## Background

Builders of machine-tending cells use small robots to load round parts into lathes and trays. The gripper's height takes reach from the robot and adds moment at its wrist. We are a specialist maker of gripping equipment and sell through dealers. We want a low three-jaw pneumatic parallel gripper that centres the work, at 600 a year. It is a middle-priced product: cost matters, but so do stiffness and easy repair.

## Goals

- Carry 5 kg by friction at 6 bar, with a friction of 0.15 on the work and a safety factor of 3.
- Close with 460 N per jaw at 6 bar, on fresh grease. Grip in bores too.
- Move each jaw 6 mm at 60 mm/s, all three in step.
- Repeat the centre of round work within 0.1 mm.
- Signal open and shut through the 4 mm round cylinder switches that dealers stock.
- Let worn jaws be changed without opening the air cylinder.

## Constraints

- At most 55 mm high, 125 mm across with the jaws open, and 1.1 kg, without fingers and fittings.
- Filtered air at 3 to 8 bar through two G1/8 fittings at the side, or from the rear.
- Fingers grip 20 to 50 mm beyond the jaw faces. Any one jaw must stand a static pull of 1,500 N along the axis, away from the wrist.
- Existing adapter plates: three M8 bolts on an 83 mm circle, two 5 mm dowels 85 mm apart, and an 18 mm pilot 5 mm long.
- Existing fingers: two M5 screws 17 mm apart, a 5 mm dowel midway between them, and a 6 mm cross key.
- Dry chips and oil mist, 5 to 60 °C, a grip every few seconds over two shifts.
- Our shop turns, mills, grinds and assembles. Local suppliers cast, forge, cut sheet, mould plastics, print, heat-treat and coat.

## Design

## What sets the size

**1. The jaw force governs, not the payload.** Five kilograms weigh 49 N. With a factor of 3 and a friction of 0.15, the jaws need 49 × 3 / 0.15 = 980 N together, or 327 N each. The 460 N asked for is more. I assume that greased plain slides pass on 65% of the piston's force, so the piston must pull 460 × 3 / 0.65 = 2,120 N.

The other load cases are 8 bar in the cylinder, 1,500 N of pull on one jaw, and one jaw meeting the work alone and taking the whole piston force.

**2. One 70 mm piston.** With a 20 mm rod it pulls (3,848 − 314) × 0.6 = 2,120 N to close and pushes 2,310 N to open. A 63 mm bore would close each jaw with only 364 N. Three radial cylinders would need bores of at least 31 mm (460 / 0.6 = 767 mm²) and still a linkage to keep them in step.

## Turning the stroke inside 55 mm

**3. Three sloping hooks on one wedge.** The piston carries a star-shaped wedge with three T-hooks, each in a sloping recess of its jaw. They drive the jaws both ways and in step. Bell cranks would do this too, but each needs a pivot and two contacts where a hook needs one, which adds wear and backlash.

**4. A 45 degree slope.** The jaws move as far as the piston, less the 0.04 mm that the hooks' play takes. A piston stroke of 6 mm would leave them 5.96 mm, so it is 6.1 mm, measured after anodising. A slope that doubles the force would need 12.2 mm of piston stroke, which adds 6.1 mm each to the chamber and the wedge pocket: 62 mm in all.

From the finger faces upward, the front cover ends at 2.2 mm, the wedge pocket at 17.3, the dividing wall at 22, the chamber at 36.6 and the rear cover at 50.

**5. Guide the piston at its two ends.** A rod bush 20 mm long, in place of the 4.7 mm wall, would bring the height to 65 mm. Instead, three lugs on the wedge run on flats of the body, 13 mm from the axis, and a 3.7 mm land on the piston's rim runs in the bore. These supports lie about 21.5 mm apart. The rod stands 0.15 mm clear of the wall and touches only its seal.

If one jaw takes everything at 8 bar, the rim carries 3,079 × 20.8 / 21.5 = 3.0 kN, or 12 MPa on the land.

## Jaws that hold under pull

**6. Steel jaws directly in the body.** Each jaw is 43 mm long, with a 14 mm stem and an 18 mm crossbar in a T-slot. Jaws and wedge are case-hardened 16MnCr5, ground where they slide. The body is hard anodised and has no liners; how its slots wear over the duty is to be tested. Guide play is 0.06 mm before anodising, and hook play is 0.03 mm.

The walls beside the hooks set the stem's width, in case one jaw grips alone at 8 bar. Each wall then holds 2,830 × 1.41 / 2 = 2,000 N over about 11 mm, or 182 N/mm, which acts 2.4 mm inside the wall's middle. A 12 mm stem would shorten that lever to 1.9 mm, but leave 1.6 mm of wall and about 900 MPa, while the steel's core yields at roughly 600 MPa. At 14 mm the walls are 2.6 mm thick and see 182 / 2.6 + 182 × 2.4 × 6 / 2.6² = 460 MPa.

With the jaw open, the crossbar bears on 36 mm of slot lip. The pull acts 5.5 mm outside the middle of that length, so at 1,500 N the outer end carries most: 1,500 / 36 × 1.92 = 80 N/mm. The wide stem leaves only 2 mm of lip under each side of the crossbar, with 80 / 2 / 2 = 20 MPa of pressure. The walls that hold the lips are 5.8 mm thick and see about 7 MPa of tension and 29 MPa of bending there. Gripping in a bore with 50 mm fingers tips the jaw with about 500 × 0.057 = 28 N·m and loads the same ends, which is still to be tested. If that pull tips the gripper, the two nearest M8 bolts take about 1.0 kN each (500 + 1,500 × 42 / 62 / 2).

**7. The wedge enters from the jaw side.** The hooks slope so that pushing the wedge in draws the jaws home. Its screw is reached from the same side, so jaws can be changed with the cylinder shut.

## Air and signals inside the wall

**8. A one-piece body, shut by a rear cover.** Bore, wedge guides and jaw slots stay in one part, with no joint between them. Six M4 screws hold the cover, at 3,079 / 6 = 513 N each at 8 bar. Pads 0.25 mm high stop the piston at both ends and let air behind it.

**9. Drilled passages, no hoses inside.** The left G1/8 port opens the jaws, through a riser and a cross drilling in the cover. The right port closes them, through the dividing wall. Both also reach plugged M3 ports in the rear face. In a 2.5 mm passage the air runs at 3,848 × 60 / 4.9 = 47 m/s, far below the speed of sound.

**10. Magnets in the piston, switches in the rim.** Four 6 × 3 mm magnets pass four C-shaped holders, and a pin keeps the piston from turning. I estimate that a switch trips up to 5 mm to either side of its magnet. The stroke is only 6.1 mm, so the two windows overlap. The switches are therefore set at the outer edges, 24 and 39 mm above the finger faces. Their leads run outside, beside the air tubes.

**11. Bought parts.** These are screws, plugs, dowel, pin, magnets and nitrile seals. The moving seals are X-rings and the rest are O-rings. Two piloted check valves with hand vents come in the box. They go in the air lines close to the gripper, each piloted from the other line, and keep the grip if the air fails.

## Making 600 a year

- **Body and rear cover:** 6061-T6 bar, turned, milled and anodised. The body is hard anodised and its bore then polished. A casting would need almost every face machined anyway.
- **Piston:** 7075-T6, turned in one piece with its rod, hard anodised and polished. The wedge screw's preload hangs on about 10 mm of its thread.
- **Wedge and jaws:** 16MnCr5, milled soft, case-hardened, then ground.
- **Centring bush:** 420 stainless, turned.
- **Front cover:** 2 mm 304 sheet, laser cut and countersunk.
- **Sensor holders:** acetal, moulded.

## Assembly and service

1. Press the dowel into the body and fit the rod seal.
2. Press the pin into the piston, bond the magnets, fit the seal, and put the piston in from the rear.
3. Press in the sensor holders and lay in the passage seals.
4. Fit bush, plugs and seal to the cover, then screw it on.
5. Turn the gripper onto its rear face and fit the tip plugs. Grease the jaws and set them 8 mm outside their open place.
6. Push the wedge in. Its lugs line it up, the hooks enter, and the jaws are drawn home.
7. Fit the wedge screw with thread locker, then the front cover.
8. Test for leaks, stroke, force and centring.

For new jaws, the air held by the check valves is let out first, then steps 7 to 5 are reversed. The rear cover and the tip plugs stay in place.

## Check against the brief

| Target | Verdict |
|---|---|
| 5 kg, factor 3 | To be tested. 1,380 × 0.15 / 49 = 4.2 on fresh grease; about 3.6 with drier slides and the grip 20 mm out. Fingers of 50 mm will lose some force |
| 460 N per jaw | To be tested; 2,120 × 0.65 / 3 = 460 N, with no reserve, so a shortfall would call for a larger piston or slides with less friction |
| Grip in bores | To be tested with 50 mm fingers, which load the slot lips; the jaws are driven both ways, with about 500 N opening |
| 6 mm per jaw | Met at nominal sizes; the hooks' play takes about 0.04 mm from the 6.1 mm stroke (6.1 − 0.04 = 6.06 mm). The tolerances of body, cover and piston must together take no more than the 0.06 mm left, which is to be worked out |
| 60 mm/s | To be tested |
| Centring within 0.1 mm | To be tested; hook backlash is about 0.04 mm |
| Open and shut signals | To be tested; the switches need careful setting |
| Jaw change with the cylinder shut | Met |
| Height 55 mm | Met; 50 mm |
| 125 mm across | Met; 113 mm over the open jaws' corners |
| 1.1 kg | About 0.95 kg estimated; to be weighed |
| 3 to 8 bar | To be tested: leakage, starting at 3 bar, and one jaw gripping alone, which puts about 460 MPa in its walls at 8 bar, where the core yields at roughly 600 MPa |
| Side or rear air | To be tested with the chosen fittings. There are two G1/8 and two M3 ports, but a parallel side fitting has room for a seal of only 13 mm; a taper one needs sealant |
| 1,500 N on one jaw | Met; about 36 MPa in the slot walls, while 6061-T6 yields at about 240 MPa |
| Adapter and finger fits | Screws, dowels and key met (M8 on an 83 mm circle and 5 mm dowels 85 mm apart; M5 17 mm apart, a 5 mm dowel and a 6 mm key); the centring bush's bore is to be gauged after pressing |
| Chips, temperature, duty | To be tested; the front cover shields the wedge but does not seal it |
| Stiffness | Not shown; the give at the end of a 50 mm finger is to be worked out and measured |
| Middle price | Not costed; parts and assembly are to be priced at 600 a year before release |

Weak spots:

- Without air the gripper itself lets go, so the grip then hangs on the check valves in the air lines. How long they hold is to be tested.
- On oily work, with a friction of 0.1, the payload factor falls to between 2.4 and 2.8. There, 5 kg needs fingers that hold the work by their shape; our data sheet is to rate plain ones gripping 20 mm out at 5 × 2.4 / 3 = 4 kg, and longer ones at less, once their grip force is measured.
- The jaw walls beside the hooks are 2.6 mm thick at their thinnest. They see about 150 MPa at 8 bar, and three times that, about 460 MPa, if one jaw grips alone. The steel's core yields at roughly 600 MPa, so the case needs a test before release.

design.py (build123d, millimetres) builds the pieces and their assembly, and ends with product, the parts list, where each made piece names the folder of its shop programs. Its other words: bodies: what moves as one, the first standing still; joins: how the copies of a body hold; joints: a tree, each at 0 in the pose drawn; stops: copies that meet at the end of a range; loops: pins that close a linkage; order: each copy with the way it comes from, and how far; show: about six seconds of the product at work; stands: false if it is held, hung or bolted down; mounted: what a wall, door or bench holds; along: threaded on before the wire is fixed; part_of: the larger machine; carries: the load of its use; yearly: how many are made in a year; spec: the ratings, loads, sizes and flows of such a product; aside: pushed off its place meanwhile; drives: what moves each axis; tools: tool points with their payload.

FILE: design.py
from collections import namedtuple
from math import asin, cos, degrees, hypot, radians, sin, tan

from build123d import *


# A hole: finished size and depth, countersink, the drill that goes first and its depth, and the pitch if it is tapped.
Bore = namedtuple("Bore", "d depth mouth drill drill_depth pitch", defaults=(0, 0, 0, 0))
DRILL_POINT = 0.3  # height of a 118 degree point, in diameters

# Levels above the finger faces
FACE_Z, FLANGE_Z0, FLANGE_Z1, SEAM_Z, TOP_Z = 0.5, 10, 23.5, 41.5, 50

# Outside of the housing
JAW_ANGLES = (210, 330, 90)
PORT_ANGLE, SENSOR_ANGLES = 270, (30, 150)
SECTOR_ANGLES = (PORT_ANGLE, *SENSOR_ANGLES)
ARM_R, ARM_W = 55, 38
ARM_ROOT_R = 3.5
CYL_R, CYL_FLAT, PORT_FLAT = 47.5, 44.5, 47.6
RIB_W, HUB_FLAT, RIB_CHAMFER, RIB_ROOT_R = 30, 29.5, 2.5, 6
EDGE = 0.2  # broken edges at the seam and the rear face
LEAD_IN = 0.3

# Cylinder
BORE_D, ROD_D, STROKE = 70, 20, 6.1  # the stroke is after anodising; the hooks' play takes 0.04 of it from the jaws
FLOOR_Z, POCKET_Z = 22, 17.3  # the two faces of the dividing wall
ROD_HOLE_D = 20.3  # only the seal touches the rod: the wedge's lugs and the piston's rim take the side load
BORE_LEAD, SEAL_LEAD_ANGLE = 1, 30  # lead-in for the seals
PISTON_T, PISTON_PLAY = 8, 0.15  # the play is before anodising
PAD_D, PAD_H = 30, 0.25  # stop pads, which let the air behind the piston
PISTON_Z0 = FLOOR_Z + PAD_H
PISTON_Z1 = PISTON_Z0 + PISTON_T
COVER_PAD_Z = PISTON_Z1 + STROKE
SPIGOT_Z, SPIGOT_PLAY = COVER_PAD_Z + PAD_H, 0.08

# Seals: AS568 rings 145, 117 and 038, and JIS P3; each is drawn unsqueezed round the middle of its gland
X_CORD, X_GLAND, X_GROOVE_W = 2.62, 2.25, 3
PISTON_LIP = 1  # below the groove; the rest of the rim is one guide land
PISTON_SEAL_Z, ROD_SEAL_Z = PISTON_Z0 + PISTON_LIP + X_GROOVE_W / 2, (POCKET_Z + FLOOR_Z) / 2
O_CORD, O_GLAND, O_GROOVE_W = 1.78, 1.4, 2.3
SPIGOT_LIP = 0.8  # below the groove; the land above it backs the ring inside the plain bore, and both centre the cover
COVER_SEAL_Z = SPIGOT_Z + SPIGOT_LIP + O_GROOVE_W / 2
P3_BORE, P3_CORD, P3_SEAT_D, P3_SEAT_DEPTH = 2.8, 1.9, 7, 1.5

# Air ways
PORT_X, PORT_Z = 14, 16.5
PORT = Bore(9.728, 7.5, 10.4, 8.8, 11.5, 0.907)  # G1/8, ISO 228; an R1/8 taper fitting seals in it with sealant
AIR_D, RISER_R = 2.5, 40  # a riser in the cylinder wall above each port
AIR_ANGLES = tuple(PORT_ANGLE + side * degrees(asin(PORT_X / RISER_R)) for side in (-1, 1))  # opening, closing
RISER = Bore(AIR_D, 22.5)
ROD_FEED_Y = -28  # where the closing air enters under the piston
FEED_MOUTH = 4.5  # keeps the feeds open while the piston lies on a stop
ROD_FEED_CROSS, ROD_FEED = Bore(3, PORT_FLAT + ROD_FEED_Y + 2), Bore(AIR_D, FLOOR_Z - PORT_Z, FEED_MOUTH)
CROSS_Z, REAR_PORT_R = 45, 35.5
REAR_FEED_R = 28  # where the opening air enters above the piston
CROSS_MOUTH = Bore(4, 6.6, 4.8, 3.3, 8.5, 0.7)
CROSS_WAYS = (Bore(AIR_D, CYL_R - REAR_FEED_R + 2), Bore(AIR_D, CYL_R - REAR_PORT_R + 2))
COVER_RISER, REAR_FEED = Bore(AIR_D, CROSS_Z - SEAM_Z), Bore(AIR_D, CROSS_Z - SPIGOT_Z, FEED_MOUTH)
REAR_PORT = Bore(3, 4.2, 3.7, AIR_D, TOP_Z - CROSS_Z, 0.5)  # M3 air ports, plugged
CROSS_PLUG_L, CROSS_PLUG_SUNK, REAR_PLUG_L, REAR_PLUG_SUNK = 4, 1.5, 3, 0.4  # set in with thread sealant

# Rear cover and mounting
SCREW_U, SCREW_T, SCREW_SEAT_W, SCREW_SEAT_Z = 41, 10.5, 7.5, 45.7
COVER_SCREW_L, COVER_SCREW_CLEAR = 12, 4.5
COVER_TAP = Bore(4, 9, 4.4, 3.3, 11.5, 0.7)
MOUNT_R, MOUNT_CLEAR, BOLT_SEAT_W, BOLT_SEAT_Z = 41.5, 8.5, 10.5, 17
MOUNT_TAP = Bore(8, 14, 8.4, 6.8, SEAM_Z - BOLT_SEAT_Z + 1, 1.25)  # M8 from the rear, or an M6 bolt through from the jaw side
LOCATOR_R, LOCATOR_ANGLES = 42.5, (0, 180)
LOCATOR = Bore(5, TOP_Z - SEAM_Z + 1, 5.4, 4.8, TOP_Z - SEAM_Z + 2)  # H7, for ISO 2338 dowels of the wrist adapter
RECESS_D, BUSH_SUNK, BUSH_BORE = 22, 1.2, 18
RECESS_DEPTH, BUSH_PRESS = 6, 0.04
BUSH_CLOSES = 0.03  # the bore is this much over until the bush is pressed in
DOWEL_D, DOWEL_L, DOWEL_R, DOWEL_ANGLE = 4, 10, 40, 90  # clocks the cover
DOWEL_SEAT = Bore(DOWEL_D - 0.02, 6, 4.6, 3.8, 7)
DOWEL_SOCKET = Bore(DOWEL_D + 0.1, 4.5, 4.7, 3.9, 5.2)

# Sensing
SLOT_U, SLOT_T, SLOT_W = 39.5, 12, 7.5
HOLDER_SEAT_D, HOLDER_SEAT_DEPTH = 9, 24  # each holder is pressed in, and the cover clamps it on this seat's floor
HOLDER_PRESS, HOLDER_LEAD, HOLDER_NOSE, HOLDER_PLAY, HOLDER_DRAFT = 0.1, 0.8, 5, 0.2, 0.5
PIP_D, PIP_H, PIP_R, PIP_ANGLES = 0.6, 0.25, 4.1, (90, 180, 270)  # pointed pips on its top
PIP_CRUSH = 0.15  # the cover flattens them by more than the lengths stray
HOLDER_L = HOLDER_SEAT_DEPTH + PIP_CRUSH - PIP_H  # it spans the switching points, at z 24 for open jaws and z 39 for shut ones
# The C-slot takes a 4 mm round cylinder switch, which is clamped by its own screw
SWITCH_D, HOLDER_SLIT = 4.3, 3.4  # at its waist; the press fit closes them to 4.2 and 3.1
MAGNET_D, MAGNET_H, MAGNET_R = 6, 3, 29.5  # 5.9 mT at the switch; a 2.8 mT switch trips 5 mm to either side of them
MAGNET_SEAT_D, MAGNET_SEAT_DEPTH = MAGNET_D + 0.2, MAGNET_H + 0.2
PIN_D, PIN_L, PIN_R, PIN_ANGLE = 3, 14, 26, SENSOR_ANGLES[1]  # keeps the magnets under their slots
PIN_SEAT, PIN_WAY = Bore(PIN_D - 0.03, 4, 3.6, 2.8, 4.6), Bore(3.5, 10.5, 4.1)
BRACKET_U, BRACKET_T = 49.5, 12
BRACKET_TAP = Bore(4, 6.5, 4.4, 3.3, 8.5, 0.7)
PROBE_ANGLE, PROBE_U, PROBE_HOLE = JAW_ANGLES[1], 51, Bore(4.5, 8, 4.9)  # in the second arm only; the jaw's back covers it when open
TIP_Z, TIP_TAP = 19.5, Bore(3, 4.8, 3.6, 2.5, 6.5, 0.5)
TIP_PLUG_L, TIP_PLUG_SUNK = 3, 1
PLUGGED_TIPS = [a for a in JAW_ANGLES if a != PROBE_ANGLE]  # the second arm's thread is left free to clamp a probe

# Jaws, at full opening
JAW_END, JAW_H, STEM_W, BAR_W, JAW_CHAMFER = 55.7, 16.5, 14, 18, 0.3
BAR_Z = FLANGE_Z0
JAW_TIP, TIP_LEAD, GUIDE_PLAY, BAR_SLOT_W = 12.7, 0.5, 0.06, 18.4  # the play is before anodising
RELIEF_W, RELIEF_DEPTH, GRIND = 3, 0.15, 0.12  # run-out for the wheel under the crossbar, and the grinding stock
BAR_LEAD, BAR_LEAD_DEPTH, BAR_LEAD_T, BAR_LEAD_W = 0.8, 1.1, 7.5, 3  # lead-in under the crossbar's inner end
END_HOLE_Z, END_HOLE = 12.5, Bore(3.6, 9)
FINGER_U, FINGER_PITCH = 42, 17
FINGER_TAP = Bore(5, 7.5, 5.4, 4.2, 10, 0.8)
FINGER_TAPS = (FINGER_TAP, FINGER_TAP._replace(drill_depth=END_HOLE_Z - 0.5))  # the outer one opens into the end hole
KEY_W, KEY_DEPTH, FINGER_LOCATOR = 6, 2, Bore(5, 4.5, 5.4, 4.8, 5.2)  # ground cross groove and H7 hole that locate the finger
STEP_U, STEP_Z = 26.7, 2.4  # the step that passes over the front cover
GREASE_U, GREASE_L, GREASE_W, GREASE_DEPTH = 41.5, 12, 6, 0.5  # grease pocket in the jaw's back, short of the probe

# Wedge
WEDGE_ANGLE = 45
NOSE_Z, WEDGE_Z, WEDGE_R, WEDGE_ROOT_R, WEDGE_LEAD = 2.5, 11, 26, 3.2, 0.4
GUIDE_FLAT, LUG_PLAY = 13, 0.04  # three ground lugs between the hooks run on flats of the body; the play of each is before anodising
LUG_FLAT = GUIDE_FLAT - LUG_PLAY
HOOK_U, HOOK_W, HOOK_T, NECK_W, LIP_T = 19, 8, 3.5, 4, 3
HOOK_PLAY, HOOK_ROOM = 0.03, 0.2  # on the working flanks, and beside the faces that don't bear
PILOT_D, PILOT_H, PILOT_PLAY, PILOT_SEAT_DEPTH = 12, 3, 0.05, 3.3
WEDGE_SCREW_L, WEDGE_SCREW_CLEAR, WEDGE_SEAT_D, WEDGE_SEAT_Z = 16, 6.6, 10.5, 8.7
ROD_TAP = Bore(6, 12, 6.4, 5, 13.5, 1)  # from the floor of the pilot's seat
POCKET_D, LOBE_W, LOBE_U, GUIDE_W = 22, 10, 24.5, 9  # room for the wedge

# Front cover
PLATE_FLAT, PLATE_T, PLATE_Z, PLATE_CORNER_R, PLATE_ROOM = 20, 2, 0.2, 5.5, 0.4
PLATE_SCREW_R, PLATE_SCREW_L, PLATE_HOLE = 16, 8, Bore(3.4, PLATE_T, 6.8)
PLATE_TAP = Bore(3, 7, 3.4, 2.5, 8.5, 0.5)
PUSHER_R, PUSHER_HOLE = 24, Bore(5, 4, 5.4)  # seats for a spring pusher


def polar(angle, u, t=0):
    """The point u out along a radius at that angle, and t to its left."""
    a = radians(angle)
    return u * cos(a) - t * sin(a), u * sin(a) + t * cos(a)


def pairs(angles, u, t):
    return [polar(a, u, side * t) for a in angles for side in (-1, 1)]


def radial(angle, r, z):
    """A plane on the rim that looks outward."""
    return Plane((*polar(angle, r), z), x_dir=(0, 0, 1), z_dir=(*polar(angle, 1), 0))


def below(z):
    """A level plane that looks down."""
    return Plane((0, 0, z), x_dir=(1, 0, 0), z_dir=(0, 0, -1))


def slope(angle=0):
    """The outer face of a hook: x runs across it, y up the slope, and z out toward the jaw."""
    normal = (*polar(angle, cos(radians(WEDGE_ANGLE))), -sin(radians(WEDGE_ANGLE)))
    return Plane((*polar(angle, HOOK_U), NOSE_Z), x_dir=(*polar(angle, 0, 1), 0), z_dir=normal)


COVER_SCREWS = pairs(JAW_ANGLES, SCREW_U, SCREW_T)
BRACKET_HOLES = pairs(JAW_ANGLES, BRACKET_U, BRACKET_T)
MOUNT_HOLES = [polar(a, MOUNT_R) for a in SECTOR_ANGLES]
LOCATORS = [polar(a, LOCATOR_R) for a in LOCATOR_ANGLES]
RISERS = [polar(a, RISER_R) for a in AIR_ANGLES]
REAR_PORTS = [polar(a, REAR_PORT_R) for a in AIR_ANGLES]
SLOT_HOLES = pairs(SENSOR_ANGLES, SLOT_U, SLOT_T)
SLOTS = [Location((*polar(a, SLOT_U, side * SLOT_T), 0), a) for a in SENSOR_ANGLES for side in (-1, 1)]
MAGNETS = [polar(a + side * degrees(asin(SLOT_T / hypot(SLOT_U, SLOT_T))), MAGNET_R) for a in SENSOR_ANGLES for side in (-1, 1)]
PLATE_SCREWS = [polar(a, PLATE_SCREW_R) for a in SECTOR_ANGLES]
PUSHER_HOLES = [polar(a, PUSHER_R) for a in SECTOR_ANGLES]
FINGER_SCREWS = [(FINGER_U + side * FINGER_PITCH / 2, 0) for side in (-1, 1)]
DOWEL_AT, PIN_AT = polar(DOWEL_ANGLE, DOWEL_R), polar(PIN_ANGLE, PIN_R)
ROD_FEED_AT, REAR_FEED_AT = (PORT_X, ROD_FEED_Y), polar(AIR_ANGLES[0], REAR_FEED_R)
PIPS = [polar(a, PIP_R) for a in PIP_ANGLES]
BAR_END_Y = (BAR_Z + GUIDE_PLAY / 2 - NOSE_Z) / cos(radians(WEDGE_ANGLE)) - (HOOK_T + LIP_T) * tan(radians(WEDGE_ANGLE))  # up the jaw's slope
SEAL_LEAD = BORE_LEAD * tan(radians(SEAL_LEAD_ANGLE))
ON_AXIS = (Align.CENTER, Align.CENTER, Align.MIN)
FROM_AXIS = (Align.MIN, Align.CENTER)

# Half sections (radius, z) of the turned faces
CYLINDER_SECTION = [
    (BORE_D / 2 + SEAL_LEAD, SEAM_Z), (BORE_D / 2, SEAM_Z - BORE_LEAD), (BORE_D / 2, FLOOR_Z),
    (ROD_HOLE_D / 2 + LEAD_IN, FLOOR_Z), (ROD_HOLE_D / 2, FLOOR_Z - LEAD_IN), (ROD_HOLE_D / 2, POCKET_Z)]
SPIGOT_SECTION = [
    (PAD_D / 2 - PAD_H, COVER_PAD_Z), (PAD_D / 2, SPIGOT_Z), ((BORE_D - SPIGOT_PLAY) / 2 - EDGE, SPIGOT_Z),
    ((BORE_D - SPIGOT_PLAY) / 2, SPIGOT_Z + EDGE), ((BORE_D - SPIGOT_PLAY) / 2, SEAM_Z)]
RECESS_SECTION = [(RECESS_D / 2 + LEAD_IN, TOP_Z), (RECESS_D / 2, TOP_Z - LEAD_IN), (RECESS_D / 2, TOP_Z - RECESS_DEPTH)]
PILOT_SEAT_SECTION = [(PILOT_D / 2 + LEAD_IN, WEDGE_Z), (PILOT_D / 2, WEDGE_Z + LEAD_IN), (PILOT_D / 2, WEDGE_Z + PILOT_SEAT_DEPTH)]
PISTON_SECTION = [
    (ROD_D / 2 - SEAL_LEAD, WEDGE_Z), (ROD_D / 2, WEDGE_Z + BORE_LEAD), (ROD_D / 2, FLOOR_Z),
    (PAD_D / 2 - PAD_H, FLOOR_Z), (PAD_D / 2, PISTON_Z0), ((BORE_D - PISTON_PLAY) / 2 - LEAD_IN, PISTON_Z0),
    ((BORE_D - PISTON_PLAY) / 2, PISTON_Z0 + LEAD_IN), ((BORE_D - PISTON_PLAY) / 2, PISTON_Z1 - LEAD_IN),
    ((BORE_D - PISTON_PLAY) / 2 - LEAD_IN, PISTON_Z1)]


class Drilled(BasePartObject):
    """A drilled, reamed or tapped hole with its countersink and drill point, sunk into the work plane."""

    def __init__(self, bore):
        drill, reach = bore.drill or bore.d, bore.drill_depth or bore.depth
        sink = EDGE + (bore.mouth - bore.d) / 2 if bore.mouth else 0
        corners = [(0, EDGE), (bore.d / 2 + sink, EDGE), (bore.d / 2, EDGE - sink), (bore.d / 2, -bore.depth),
                   (drill / 2, -bore.depth), (drill / 2, -reach), (0, -reach - DRILL_POINT * drill)]
        section = Face(Wire.make_polygon([(r, 0, z) for r, z in dict.fromkeys(corners)]))
        super().__init__(Solid.revolve(section, 360, Axis.Z), mode=Mode.SUBTRACT)


def half_section(corners):
    """A turned shape's half section, closed along the axis."""
    with BuildSketch(Plane.XZ) as section:
        with BuildLine():
            Polyline((0, corners[0][1]), *corners, (0, corners[-1][1]), close=True)
        make_face()
    return section.sketch


def cylinder_outline():
    """The round of the cylinder and its cover, with a flat over each arm."""
    with BuildSketch() as outline:
        Circle(CYL_R)
        with PolarLocations(CYL_FLAT, 3, JAW_ANGLES[0]):
            Rectangle(CYL_R, CYL_R, align=FROM_AXIS, mode=Mode.SUBTRACT)
    return outline.sketch


def flange_outline():
    """Three arms, filled out to the port flat between the first two."""
    with BuildSketch() as outline:
        with PolarLocations(0, 3, JAW_ANGLES[0]):
            Rectangle(2 * ARM_R, ARM_W, align=FROM_AXIS)
        reach = PORT_FLAT / cos(radians(60))
        Polygon((0, 0), polar(JAW_ANGLES[0], reach), polar(JAW_ANGLES[1], reach), align=None)
        Circle(ARM_R, mode=Mode.INTERSECT)
        Circle(CYL_R)
        fillet([v for v in outline.vertices() if abs(hypot(v.X, v.Y) - CYL_R) < 1e-3 and abs(v.Y) > 1], ARM_ROOT_R)
    return outline.sketch


def rib_outline():
    """The guide ribs and the hub between them, before they are trimmed to the arms' circle."""
    with BuildSketch() as outline:
        RegularPolygon(HUB_FLAT, 3, major_radius=False, rotation=JAW_ANGLES[0])
        with PolarLocations(0, 3, JAW_ANGLES[0]):
            Rectangle(2 * HUB_FLAT + RIB_W / 2, RIB_W, align=FROM_AXIS)
        fillet([v for v in outline.vertices() if hypot(v.X, v.Y) < ARM_R], RIB_ROOT_R)
    return outline.sketch


def plate_outline(room=0):
    with BuildSketch() as outline:
        RegularPolygon(PLATE_FLAT + room, 6, major_radius=False)
        fillet(outline.vertices(), PLATE_CORNER_R + room)
    return outline.sketch


def wedge_outline():
    """Three arms for the hooks, and between them three guide lugs of the same width."""
    with BuildSketch() as outline:
        with PolarLocations(0, 3, JAW_ANGLES[0]):
            Rectangle(2 * WEDGE_R, HOOK_W, align=FROM_AXIS)
        Circle(WEDGE_R, mode=Mode.INTERSECT)
        with PolarLocations(0, 3, PORT_ANGLE):
            Rectangle(LUG_FLAT, HOOK_W, align=FROM_AXIS)
        fillet([v for v in outline.vertices() if hypot(v.X, v.Y) < LUG_FLAT], WEDGE_ROOT_R)
    return outline.sketch


def guide_outline(room=0):
    """The recess before the guide flat that lies toward +x."""
    with BuildSketch() as outline:
        with Locations((GUIDE_FLAT - LOBE_W / 2, 0)):
            SlotCenterToCenter(GUIDE_W, LOBE_W + 2 * room, rotation=90)
    return outline.sketch


def open_seat(width):
    """A counterbore that is open to the rim, which lies toward +x."""
    with BuildSketch() as seat:
        Circle(width / 2)
        Rectangle(ARM_R - MOUNT_R, width, align=FROM_AXIS)
    return seat.sketch


def make_body():
    with BuildPart() as body:
        # Guide ribs, chamfered along their flanks
        with BuildSketch(Plane.XY.offset(FACE_Z)):
            add(rib_outline())
        extrude(amount=FLANGE_Z0 - FACE_Z)
        chamfer(body.faces().sort_by(Axis.Z)[0].edges(), RIB_CHAMFER)
        Cylinder(ARM_R, SEAM_Z, align=ON_AXIS, mode=Mode.INTERSECT)
        # Flange and cylinder
        with BuildSketch(Plane.XY.offset(FLANGE_Z0)):
            add(flange_outline())
        extrude(amount=FLANGE_Z1 - FLANGE_Z0)
        with BuildSketch(Plane.XY.offset(FLANGE_Z1)):
            add(cylinder_outline())
        extrude(amount=SEAM_Z - FLANGE_Z1)
        chamfer(body.faces().sort_by(Axis.Z)[-1].edges(), EDGE)
        # Bore, rod hole and rod seal groove
        revolve(half_section(CYLINDER_SECTION), Axis.Z, mode=Mode.SUBTRACT)
        with Locations((0, 0, ROD_SEAL_Z)):
            Cylinder(ROD_D / 2 + X_GLAND, X_GROOVE_W, mode=Mode.SUBTRACT)
        # Wedge pocket with its guide flats, T-slots and the front cover's recess
        with BuildSketch():
            Circle(POCKET_D / 2)
            with PolarLocations(LOBE_U / 2, 3, JAW_ANGLES[0]):
                SlotCenterToCenter(LOBE_U, LOBE_W)
            with PolarLocations(0, 3, PORT_ANGLE):
                add(guide_outline())
        extrude(amount=POCKET_Z, mode=Mode.SUBTRACT)
        for angle in SECTOR_ANGLES:
            with BuildSketch(Plane.XY.offset(PLATE_Z + PLATE_T)):
                add(guide_outline(LEAD_IN), rotation=angle)
            extrude(amount=LEAD_IN, taper=45, mode=Mode.SUBTRACT)
        for width, bottom in ((STEM_W, 0), (BAR_SLOT_W, BAR_Z)):
            with BuildSketch(Plane.XY.offset(bottom)):
                with PolarLocations(0, 3, JAW_ANGLES[0]):
                    Rectangle(JAW_END, width, align=FROM_AXIS)
            extrude(amount=JAW_H - bottom, mode=Mode.SUBTRACT)
        extrude(plate_outline(PLATE_ROOM), amount=PLATE_Z + PLATE_T, dir=(0, 0, 1), mode=Mode.SUBTRACT)
        with Locations(*[Pos(*p) * below(PLATE_Z + PLATE_T).location for p in PLATE_SCREWS]):
            Drilled(PLATE_TAP)
        with Locations(*[Pos(*p) * below(FACE_Z).location for p in PUSHER_HOLES]):
            Drilled(PUSHER_HOLE)
        # Seats of the mounting bolts, and the switch slots
        with BuildSketch():
            with PolarLocations(MOUNT_R, 3, PORT_ANGLE):
                add(open_seat(BOLT_SEAT_W))
        extrude(amount=BOLT_SEAT_Z, mode=Mode.SUBTRACT)
        with BuildSketch():
            with Locations(*SLOTS):
                add(open_seat(SLOT_W))
        extrude(amount=SEAM_Z, mode=Mode.SUBTRACT)
        with Locations(*[(*p, SEAM_Z) for p in SLOT_HOLES]):
            Hole(HOLDER_SEAT_D / 2, HOLDER_SEAT_DEPTH)
        # Holes in the seam, in the cylinder's floor and in the arms
        for z, places, bore in (
                (SEAM_Z, COVER_SCREWS, COVER_TAP), (SEAM_Z, MOUNT_HOLES, MOUNT_TAP), (SEAM_Z, [DOWEL_AT], DOWEL_SEAT),
                (SEAM_Z, RISERS, RISER), (FLOOR_Z, [ROD_FEED_AT], ROD_FEED), (FLOOR_Z, [PIN_AT], PIN_WAY),
                (FLANGE_Z1, BRACKET_HOLES, BRACKET_TAP), (FLANGE_Z1, [polar(PROBE_ANGLE, PROBE_U)], PROBE_HOLE)):
            with Locations(*[(*p, z) for p in places]):
                Drilled(bore)
        with Locations(*[(*p, SEAM_Z) for p in RISERS]):
            Hole(P3_SEAT_D / 2, P3_SEAT_DEPTH)
        with Locations(*[radial(a, ARM_R, TIP_Z) for a in JAW_ANGLES]):
            Drilled(TIP_TAP)
        # Air ports
        with Locations(radial(PORT_ANGLE, PORT_FLAT, PORT_Z)):
            with Locations((0, PORT_X), (0, -PORT_X)):
                Drilled(PORT)
        with Locations(Pos(PORT_X) * radial(PORT_ANGLE, PORT_FLAT, PORT_Z).location):
            Drilled(ROD_FEED_CROSS)
    return body.part


def make_rear_cover():
    with BuildPart() as cover:
        with BuildSketch(Plane.XY.offset(SEAM_Z)):
            add(cylinder_outline())
        extrude(amount=TOP_Z - SEAM_Z)
        chamfer(cover.edges().filter_by(Plane.XY), EDGE)
        # Spigot with its seal groove and stop pad
        revolve(half_section(SPIGOT_SECTION), Axis.Z)
        with BuildSketch(Plane.XZ):
            with Locations((BORE_D / 2 - O_GLAND, COVER_SEAL_Z)):
                Rectangle(O_GLAND, O_GROOVE_W, align=FROM_AXIS)
        revolve(axis=Axis.Z, mode=Mode.SUBTRACT)
        # Recess for the centring bush
        revolve(half_section(RECESS_SECTION), Axis.Z, mode=Mode.SUBTRACT)
        # Open seats of the cover screws, and the switch slots
        with BuildSketch(Plane.XY.offset(SCREW_SEAT_Z)):
            with PolarLocations(SCREW_U, 3, JAW_ANGLES[0]), Locations((0, SCREW_T), (0, -SCREW_T)):
                add(open_seat(SCREW_SEAT_W))
        extrude(amount=TOP_Z - SCREW_SEAT_Z, mode=Mode.SUBTRACT)
        with BuildSketch():
            with Locations(*SLOTS):
                add(open_seat(SLOT_W))
            with Locations(*COVER_SCREWS):
                Circle(COVER_SCREW_CLEAR / 2)
            with Locations(*MOUNT_HOLES):
                Circle(MOUNT_CLEAR / 2)
        extrude(amount=TOP_Z, mode=Mode.SUBTRACT)
        for places, bore in ((LOCATORS, LOCATOR), (REAR_PORTS, REAR_PORT)):
            with Locations(*[(*p, TOP_Z) for p in places]):
                Drilled(bore)
        # Air ways and the dowel's socket
        for z, places, bore in ((SEAM_Z, RISERS, COVER_RISER), (SPIGOT_Z, [REAR_FEED_AT], REAR_FEED), (SEAM_Z, [DOWEL_AT], DOWEL_SOCKET)):
            with Locations(*[Pos(*p) * below(z).location for p in places]):
                Drilled(bore)
        for angle, way in zip(AIR_ANGLES, CROSS_WAYS):
            with Locations(radial(angle, CYL_R, CROSS_Z)):
                Drilled(CROSS_MOUTH)
                Drilled(way)
    return cover.part


def make_centring_bush():
    with BuildPart() as bush:
        with BuildSketch():
            Circle((RECESS_D + BUSH_PRESS) / 2)
            Circle((BUSH_BORE + BUSH_CLOSES) / 2, mode=Mode.SUBTRACT)
        extrude(amount=RECESS_DEPTH - BUSH_SUNK)
        chamfer(bush.edges().filter_by(GeomType.CIRCLE), LEAD_IN)
    return bush.part


def make_piston():
    with BuildPart() as piston:
        revolve(half_section(PISTON_SECTION), Axis.Z)
        with BuildSketch(Plane.XZ):
            with Locations((BORE_D / 2 - X_GLAND, PISTON_SEAL_Z)):
                Rectangle(X_GLAND, X_GROOVE_W, align=FROM_AXIS)
        revolve(axis=Axis.Z, mode=Mode.SUBTRACT)
        # Seat and thread for the wedge
        revolve(half_section(PILOT_SEAT_SECTION), Axis.Z, mode=Mode.SUBTRACT)
        with Locations(below(WEDGE_Z + PILOT_SEAT_DEPTH)):
            Drilled(ROD_TAP)
        # Pin seat and magnet pockets
        with Locations(Pos(*PIN_AT) * below(PISTON_Z0).location):
            Drilled(PIN_SEAT)
        with Locations(*[(*p, PISTON_Z1) for p in MAGNETS]):
            Hole(MAGNET_SEAT_D / 2, MAGNET_SEAT_DEPTH)
        chamfer(piston.faces().sort_by(Axis.Z)[-1].inner_wires().edges(), LEAD_IN)
    return piston.part


def make_wedge():
    with BuildPart() as wedge:
        with BuildSketch(Plane.XY.offset(NOSE_Z)):
            add(wedge_outline())
        extrude(amount=WEDGE_Z - NOSE_Z)
        chamfer(wedge.faces().sort_by(Axis.Z)[-1].edges(), WEDGE_LEAD)
        # Each arm is sloped, and undercut on both sides to a T-shaped hook
        for angle in JAW_ANGLES:
            with BuildSketch(slope(angle).offset(-HOOK_PLAY / 2)):
                Rectangle(WEDGE_R, 2 * WEDGE_R)
            extrude(amount=WEDGE_R / 2, mode=Mode.SUBTRACT)
            with BuildSketch(slope(angle).offset(HOOK_PLAY / 2 - HOOK_T)):
                Rectangle(WEDGE_R, 2 * WEDGE_R)
                Rectangle(NECK_W, 2 * WEDGE_R, mode=Mode.SUBTRACT)
            extrude(amount=-(LIP_T + HOOK_ROOM), mode=Mode.SUBTRACT)
        # Pilot for the rod, and the screw's seat
        with Locations((0, 0, WEDGE_Z)):
            Cylinder((PILOT_D - PILOT_PLAY) / 2, PILOT_H, align=ON_AXIS)
        chamfer(wedge.faces().sort_by(Axis.Z)[-1].edges(), LEAD_IN)
        with Locations(below(NOSE_Z)):
            CounterBoreHole(WEDGE_SCREW_CLEAR / 2, WEDGE_SEAT_D / 2, WEDGE_SEAT_Z - NOSE_Z)
    return wedge.part


def make_jaw():
    stem, under, back = (STEM_W - GUIDE_PLAY) / 2, BAR_Z + GUIDE_PLAY / 2, JAW_H - GUIDE_PLAY / 2
    with BuildPart() as jaw:
        # T-section with chamfered crossbar and outer end
        with BuildSketch(Plane.YZ.offset(JAW_TIP)):
            Polygon((-stem, 0), (stem, 0), (stem, under), (BAR_W / 2, under), (BAR_W / 2, back),
                    (-BAR_W / 2, back), (-BAR_W / 2, under), (-stem, under), align=None)
        extrude(amount=JAW_END - JAW_TIP)
        chamfer(jaw.faces().sort_by(Axis.X)[-1].edges() + jaw.edges().filter_by(Axis.X).group_by(Axis.Z)[-1], JAW_CHAMFER)
        with Locations(*[(0, side * stem, under) for side in (-1, 1)]):
            Box(JAW_END, 2 * RELIEF_DEPTH, RELIEF_W, align=(Align.MIN, Align.CENTER, Align.MAX), mode=Mode.SUBTRACT)
        # Step for the front cover, and the finger's cross groove
        with BuildSketch():
            Rectangle(STEP_U, BAR_W, align=FROM_AXIS)
        extrude(amount=STEP_Z, mode=Mode.SUBTRACT)
        with BuildSketch():
            with Locations((FINGER_U, 0)):
                Rectangle(KEY_W, BAR_W)
        extrude(amount=KEY_DEPTH, mode=Mode.SUBTRACT)
        # Lead-in at the stem's inner corners
        with BuildSketch():
            with Locations((JAW_TIP, stem), (JAW_TIP, -stem)):
                RegularPolygon(TIP_LEAD, 4)
        extrude(amount=BAR_Z, mode=Mode.SUBTRACT)
        # Sloping inner end with the T-recess for the hook
        for width, level, depth in ((2 * BAR_W, HOOK_T + LIP_T, JAW_H), (NECK_W + 2 * HOOK_ROOM, HOOK_T, LIP_T), (HOOK_W + 2 * HOOK_ROOM, 0, HOOK_T)):
            with BuildSketch(slope().offset(-level)):
                Rectangle(width, JAW_END)
            extrude(amount=-depth, mode=Mode.SUBTRACT)
        # Lead-in under both sides of the crossbar, where it runs onto the body's lips
        with BuildSketch(slope().offset(-HOOK_T - LIP_T)):
            with Locations(*[(side * (BAR_LEAD_T + BAR_W / 2), BAR_END_Y + BAR_LEAD - BAR_LEAD_W / 2) for side in (-1, 1)]):
                SlotCenterToCenter(BAR_W, BAR_LEAD_W)
        extrude(amount=BAR_LEAD_DEPTH, mode=Mode.SUBTRACT)
        # Grease pocket and holes
        with BuildSketch(Plane.XY.offset(JAW_H)):
            with Locations((GREASE_U, 0)):
                SlotOverall(GREASE_L, GREASE_W)
        extrude(amount=-GREASE_DEPTH, mode=Mode.SUBTRACT)
        for place, bore in zip(FINGER_SCREWS, FINGER_TAPS):
            with Locations(below(0)), Locations(place):
                Drilled(bore)
        with Locations(below(KEY_DEPTH)), Locations((FINGER_U, 0)):
            Drilled(FINGER_LOCATOR)
        with Locations(radial(0, JAW_END, END_HOLE_Z)):
            Drilled(END_HOLE)
    return jaw.part


def make_front_cover():
    with BuildPart() as plate:
        extrude(plate_outline(), amount=PLATE_T, dir=(0, 0, 1))
        with Locations(*[Pos(*p) * below(0).location for p in PLATE_SCREWS]):
            Drilled(PLATE_HOLE)
    return plate.part


def holder_outside():
    """A round that is pressed into its seat, with a lead-in at its foot and a tongue that keys it in the slot."""
    r = (HOLDER_SEAT_D + HOLDER_PRESS) / 2
    with BuildPart() as holder:
        revolve(half_section([(r - LEAD_IN, 0), (r, HOLDER_LEAD), (r, HOLDER_L)]), Axis.Z)
        Box(HOLDER_NOSE, SLOT_W - HOLDER_PLAY, HOLDER_L, align=(*FROM_AXIS, Align.MIN))
    return holder.part


def switch_way(end):
    """Half of the C-slot: from that end of the holder it narrows to the waist."""
    flare = HOLDER_L / 2 * tan(radians(HOLDER_DRAFT))
    with BuildPart() as way:
        with BuildSketch(Plane.XY.offset(end)) as seat:
            Circle(SWITCH_D / 2 + flare)
        with BuildSketch(Plane.XY.offset(end)) as slit:
            Rectangle(HOLDER_SEAT_D, HOLDER_SLIT + 2 * flare, align=FROM_AXIS)
        for sketch in (seat, slit):
            extrude(sketch.sketch, amount=HOLDER_L / 2 - end, taper=HOLDER_DRAFT)
    return way.part


def make_sensor_holder():
    """A C-shaped sleeve for a switch; its pips are drawn as moulded, before the cover crushes them."""
    with BuildPart() as holder:
        add(holder_outside())
        for end in (0, HOLDER_L):
            add(switch_way(end), mode=Mode.SUBTRACT)
        with Locations(*[(*p, HOLDER_L) for p in PIPS]):
            Cone(PIP_D / 2, PIP_D / 16, PIP_H, align=ON_AXIS)
    return holder.part


# Bought parts


def socket_screw(section, key, socket_depth):
    with BuildPart() as screw:
        revolve(half_section(section), Axis.Z)
        with BuildSketch(Plane.XY.offset(section[-1][1])):
            RegularPolygon(key / 2, 6, major_radius=False)
        extrude(amount=-socket_depth, mode=Mode.SUBTRACT)
    return screw.part


def screw_tip(d, length):
    return [(0.4 * d, -length), (d / 2, 0.1 * d - length)]


def cap_screw(d, length, head, key):
    return socket_screw([*screw_tip(d, length), (d / 2, 0), (head / 2, 0), (head / 2, 0.9 * d), (head / 2 - 0.1 * d, d)], key, 0.55 * d)


def make_cover_screw():
    return cap_screw(COVER_TAP.d, COVER_SCREW_L, 7, 3)


def make_wedge_screw():
    return cap_screw(ROD_TAP.d, WEDGE_SCREW_L, 10, 5)


def make_front_screw():
    d = PLATE_TAP.d
    return socket_screw([*screw_tip(d, PLATE_SCREW_L), (d / 2, -0.62 * d), (1.12 * d, 0)], 2, 1.3)


def make_cross_plug():
    return socket_screw([*screw_tip(CROSS_MOUTH.d, CROSS_PLUG_L), (CROSS_MOUTH.d / 2, 0)], 2, 1.5)


def make_rear_plug():
    return socket_screw([*screw_tip(REAR_PORT.d, REAR_PLUG_L), (REAR_PORT.d / 2, 0)], 1.5, 1.2)


def make_tip_plug():
    return socket_screw([*screw_tip(TIP_TAP.d, TIP_PLUG_L), (TIP_TAP.d / 2, 0)], 1.5, 1.2)


def chamfered_pin(d, length, edge):
    with BuildPart() as pin:
        Cylinder(d / 2, length, align=ON_AXIS)
        chamfer(pin.edges().filter_by(GeomType.CIRCLE), edge)
    return pin.part


def make_cover_dowel():
    return chamfered_pin(DOWEL_D, DOWEL_L, LEAD_IN)


def make_piston_pin():
    return chamfered_pin(PIN_D, PIN_L, LEAD_IN)


def make_magnet():
    return chamfered_pin(MAGNET_D, MAGNET_H, EDGE)


def x_ring(radius):
    """A four-lobed ring."""
    lobe = 0.2 * X_CORD
    with BuildPart() as ring:
        with BuildSketch(Plane.XZ):
            with Locations((radius, 0)):
                Rectangle(X_CORD - lobe, X_CORD - lobe)
                with GridLocations(X_CORD - 2 * lobe, X_CORD - 2 * lobe, 2, 2):
                    Circle(lobe)
        revolve(axis=Axis.Z)
    return ring.part


def o_ring(radius, cord):
    with BuildPart() as ring:
        Torus(radius, cord / 2)
    return ring.part


def make_piston_seal():
    return x_ring((BORE_D - X_GLAND) / 2)


def make_rod_seal():
    return x_ring((ROD_D + X_GLAND) / 2)


def make_cover_seal():
    return o_ring((BORE_D - O_GLAND) / 2, O_CORD)


def make_passage_seal():
    return o_ring((P3_BORE + P3_CORD) / 2, P3_CORD)


if __name__ == "__main__":
    jaw, holder, magnet, passage_seal = make_jaw(), make_sensor_holder(), make_magnet(), make_passage_seal()
    cover_screw, front_screw, cross_plug, rear_plug = make_cover_screw(), make_front_screw(), make_cross_plug(), make_rear_plug()
    tip_plug = make_tip_plug()
    assembly = Compound(children=[
        Location() * make_body(),  # Body-1
        Location() * make_rear_cover(),  # Rear cover-1
        Location((0, 0, TOP_Z - RECESS_DEPTH)) * make_centring_bush(),  # Centring bush-1
        Location() * make_piston(),  # Piston-1
        Location() * make_wedge(),  # Wedge-1
        *[Rot(0, 0, a) * jaw for a in JAW_ANGLES],  # Jaw
        Location((0, 0, PLATE_Z)) * make_front_cover(),  # Front cover-1
        *[Pos(0, 0, SEAM_Z - HOLDER_SEAT_DEPTH) * slot * holder for slot in SLOTS],  # Sensor holder
        *[Location((*p, SCREW_SEAT_Z)) * cover_screw for p in COVER_SCREWS],  # Cover screw
        below(WEDGE_SEAT_Z).location * make_wedge_screw(),  # Wedge screw-1
        *[Pos(*p) * below(PLATE_Z + (PLATE_HOLE.mouth - 2.24 * PLATE_TAP.d) / 2).location * front_screw for p in PLATE_SCREWS],  # Front screw
        *[radial(a, CYL_R - CROSS_PLUG_SUNK, CROSS_Z).location * cross_plug for a in AIR_ANGLES],  # Cross plug
        *[Location((*p, TOP_Z - REAR_PLUG_SUNK)) * rear_plug for p in REAR_PORTS],  # Rear port plug
        *[radial(a, ARM_R - TIP_PLUG_SUNK, TIP_Z).location * tip_plug for a in PLUGGED_TIPS],  # Tip plug
        Location((*DOWEL_AT, SEAM_Z - DOWEL_SEAT.depth)) * make_cover_dowel(),  # Cover dowel-1
        Location((*PIN_AT, PISTON_Z0 + PIN_SEAT.depth - PIN_L)) * make_piston_pin(),  # Piston pin-1
        *[Location((*p, PISTON_Z1 - MAGNET_SEAT_DEPTH)) * magnet for p in MAGNETS],  # Magnet
        Location((0, 0, PISTON_SEAL_Z)) * make_piston_seal(),  # Piston seal-1
        Location((0, 0, ROD_SEAL_Z)) * make_rod_seal(),  # Rod seal-1
        Location((0, 0, COVER_SEAL_Z)) * make_cover_seal(),  # Cover seal-1
        *[Location((*p, SEAM_Z - P3_SEAT_DEPTH / 2)) * passage_seal for p in RISERS],  # Passage seal
    ])


def copies(name, count):
    return [f"{name}-{n + 1}" for n in range(count)]


def outward(angle, r=1, z=0):
    return [*polar(angle, r), z]


UP, DOWN = [0, 0, 1], [0, 0, -1]
BLUE, BLACK, GREY = "#10638f anodised aluminium", "blackened steel", "#85827f steel"
JAWS = {f"jaw {n + 1}": angle for n, angle in enumerate(JAW_ANGLES)}
JAW_STROKE = STROKE * tan(radians(WEDGE_ANGLE))
JAW_DRAWN = 8  # how far out the jaws stand when the hooks enter them; 7.1 to 8.6 will do
HOOK_Z = (NOSE_Z + WEDGE_Z) / 2
HOOK_MIDDLE = HOOK_U + (HOOK_Z - NOSE_Z) * tan(radians(WEDGE_ANGLE)) - HOOK_T / 2 / cos(radians(WEDGE_ANGLE))

product = {
    "name": "Low-profile three-jaw pneumatic gripper",
    "yearly": 600,
    "pieces": {
        "Body": {"folder": "body", "material": "aluminium 6061-T6", "finish": BLUE},
        "Rear cover": {"folder": "rear_cover", "material": "aluminium 6061-T6", "finish": BLUE},
        "Centring bush": {"folder": "centring_bush", "material": "stainless steel 420", "finish": "stainless steel"},
        "Piston": {"folder": "piston", "material": "aluminium 7075-T6", "finish": "grey anodised aluminium"},
        "Wedge": {"folder": "wedge", "material": "case-hardening steel 16MnCr5", "finish": GREY},
        "Jaw": {"folder": "jaw", "material": "case-hardening steel 16MnCr5", "finish": GREY},
        "Front cover": {"folder": "front_cover", "material": "stainless steel 304", "finish": "stainless steel"},
        "Sensor holder": {"folder": "sensor_holder", "material": "acetal (POM)", "finish": "black plastic"},
        "Cover screw": {"bought": f"ISO4762 M4x{COVER_SCREW_L}", "finish": BLACK},
        "Wedge screw": {"bought": f"ISO4762 M6x{WEDGE_SCREW_L}", "finish": BLACK},
        "Front screw": {"bought": f"ISO10642 M3x{PLATE_SCREW_L}", "finish": BLACK},
        "Cross plug": {"bought": f"ISO4026 M4x{CROSS_PLUG_L}", "finish": BLACK},
        "Rear port plug": {"bought": f"ISO4026 M3x{REAR_PLUG_L}", "finish": BLACK},
        "Tip plug": {"bought": f"ISO4026 M3x{TIP_PLUG_L}", "finish": BLACK},
        "Cover dowel": {"bought": f"ISO2338 {DOWEL_D}x{DOWEL_L}"},
        "Piston pin": {"bought": f"ISO2338 {PIN_D}x{PIN_L}"},
        "Magnet": {"bought": f"MAGNET {MAGNET_D}x{MAGNET_H}"},
        "Piston seal": {"bought": "X-ring 64.8x2.62 NBR", "material": "rubber NBR", "finish": "black rubber", "grams": 1.5},
        "Rod seal": {"bought": "X-ring 20.3x2.62 NBR", "material": "rubber NBR", "finish": "black rubber", "grams": 0.5},
        "Cover seal": {"bought": "ORING 66.4x1.78", "material": "rubber NBR"},
        "Passage seal": {"bought": "ORING 2.8x1.9", "material": "rubber NBR"},
    },
    "bodies": {
        "housing": ["Body-1"],
        "piston": ["Piston-1", "Wedge-1", "Wedge screw-1", "Piston seal-1", "Piston pin-1", *copies("Magnet", 4)],
        **{name: [copy] for name, copy in zip(JAWS, copies("Jaw", 3))},
    },
    "joins": [
        ["Centring bush-1", "Rear cover-1", "press"],
        ["Cover dowel-1", "Body-1", "press"],
        ["Piston pin-1", "Piston-1", "press"],
        *[[copy, "Body-1", "press"] for copy in copies("Sensor holder", 4)],
        *[[copy, "Piston-1", "glue"] for copy in copies("Magnet", 4)],
        # Thread locker on the wedge screw and the front screws, thread sealant on the plugs
        ["Wedge screw-1", "Piston-1", "glue"],
        *[[copy, "Body-1", "glue"] for copy in copies("Front screw", 3) + copies("Tip plug", 2)],
        *[[copy, "Rear cover-1", "glue"] for copy in copies("Cross plug", 2) + copies("Rear port plug", 2)],
    ],
    "joints": [
        {"name": "piston", "type": "slide", "on": "housing", "moves": "piston", "at": [0, 0, ROD_SEAL_Z], "axis": UP, "range": [0, STROKE]},
        *[{"name": name, "type": "slide", "on": "housing", "moves": name, "at": outward(a, FINGER_U, END_HOLE_Z), "axis": outward(a, -1),
           "range": [0, JAW_STROKE]} for name, a in JAWS.items()],
    ],
    "stops": [
        {"joint": "piston", "at": 0, "between": ["Piston-1", "Body-1"]},
        {"joint": "piston", "at": STROKE, "between": ["Piston-1", "Rear cover-1"]},
    ],
    "loops": [{"type": "slot", "between": [name, "piston"], "at": outward(a, HOOK_MIDDLE, HOOK_Z), "axis": outward(a + 90),
               "along": outward(a, sin(radians(WEDGE_ANGLE)), cos(radians(WEDGE_ANGLE)))} for name, a in JAWS.items()],
    # Air is the only supply, 3 to 8 bar; there are no electrics. The left port opens the jaws and the right port closes them.
    # Rated and peak are the pull on the rod side at 6 and 8 bar. The control valve and the switches are the user's; two check valves in the box keep the grip if the air fails.
    "drives": [{"joint": "piston", "by": ["Body-1", "Piston-1"], "rated": 2120, "peak": 2830, "speed": 60}],
    "tools": [{"on": "Jaw-1", "at": outward(JAW_ANGLES[0], FINGER_U), "payload_kg": 5}],
    "carries": [{"on": copies("Jaw", 3), "newtons": 50}],
    "order": [
        {"put": ["Body-1"]},
        {"put": ["Cover dowel-1"], "from": UP, "travel": 15},
        # The rod seal is folded into its groove, and the piston and cover seals are stretched over their lands
        {"put": ["Rod seal-1"], "from": UP, "travel": 30},
        {"group": "piston", "steps": [
            {"put": ["Piston-1"]},
            {"put": ["Piston pin-1"], "from": DOWN, "travel": 20},
            {"put": copies("Magnet", 4), "from": UP, "travel": 10},
            {"put": ["Piston seal-1"], "from": UP, "travel": 10}]},
        {"put": ["@piston"], "from": UP, "travel": 40},
        {"put": copies("Sensor holder", 4), "from": UP, "travel": 25},
        {"put": copies("Passage seal", 2), "from": UP, "travel": 10},
        {"group": "cover", "steps": [
            {"put": ["Rear cover-1"]},
            {"put": ["Centring bush-1"], "from": UP, "travel": 15},
            *[{"put": [copy], "from": outward(a), "travel": 12} for copy, a in zip(copies("Cross plug", 2), AIR_ANGLES)],
            {"put": copies("Rear port plug", 2), "from": UP, "travel": 10},
            {"put": ["Cover seal-1"], "from": DOWN, "travel": 10}]},
        {"put": ["@cover"], "from": UP, "travel": 20},
        {"put": copies("Cover screw", 6), "from": UP, "travel": 25},
        # From here the housing lies on its rear face, so that the jaws stay where they are set and the wedge rests on the rod
        *[{"put": [copy], "from": outward(a), "travel": 12} for copy, a in zip(copies("Tip plug", 2), PLUGGED_TIPS)],
        *[{"put": [copy], "from": outward(a), "travel": 50} for copy, a in zip(copies("Jaw", 3), JAW_ANGLES)],
        # The guide flats line the wedge up, its hooks enter the drawn-out jaws, and as it is pushed onto the rod it draws them home
        {"put": ["Wedge-1"], "from": DOWN, "travel": 20, "aside": {copy: outward(a, JAW_DRAWN) for copy, a in zip(copies("Jaw", 3), JAW_ANGLES)}},
        {"put": ["Wedge screw-1"], "from": DOWN, "travel": 30},
        {"put": ["Front cover-1"], "from": DOWN, "travel": 10},
        {"put": copies("Front screw", 3), "from": DOWN, "travel": 15},
    ],
    "show": [
        {"move": {"piston": STROKE}, "seconds": 1.2}, {"move": {"piston": STROKE}, "seconds": 0.6},
        {"move": {"piston": 0}, "seconds": 1.2}, {"move": {"piston": STROKE / 2}, "seconds": 0.8},
        {"move": {"piston": STROKE / 2}, "seconds": 1.2}, {"move": {"piston": 0}, "seconds": 1},
    ],
    "stands": False,
    "mounted": ["Rear cover-1", "Body-1"],
    "part_of": "robot arm",
    "spec": {
        "size": [None, None, TOP_Z],
        "grams": 950,
        "mates": [["Body-1", "G1/8"], ["Body-1", "M8"], ["Jaw-1", "M5"]],
        # Each jaw closes with 460 N at 6 bar on fresh grease; at a friction of 0.1 it gives 390 N, 20 mm out on a finger.
        "work": [{"drive": "piston", "by": "fluid", "out": name, "travel": JAW_STROKE, "newtons": 460, "rated": 2120} for name in JAWS],
        "loads": [{"in": "Body-1", "bar": 8}, {"in": "Rear cover-1", "bar": 8},
                  {"on": "Jaw-1", "newtons": 1500, "way": DOWN, "at": outward(JAW_ANGLES[0], FINGER_U)}],
        "flows": [
            {"of": "air", "bar": 6, "in": [-PORT_X, 2 - PORT_FLAT, PORT_Z], "out": [*REAR_FEED_AT, COVER_PAD_Z], "bore": 2},
            {"of": "air", "bar": 6, "in": [PORT_X, 2 - PORT_FLAT, PORT_Z], "out": [*ROD_FEED_AT, FLOOR_Z - PAD_H], "bore": 2},
        ],
    },
}
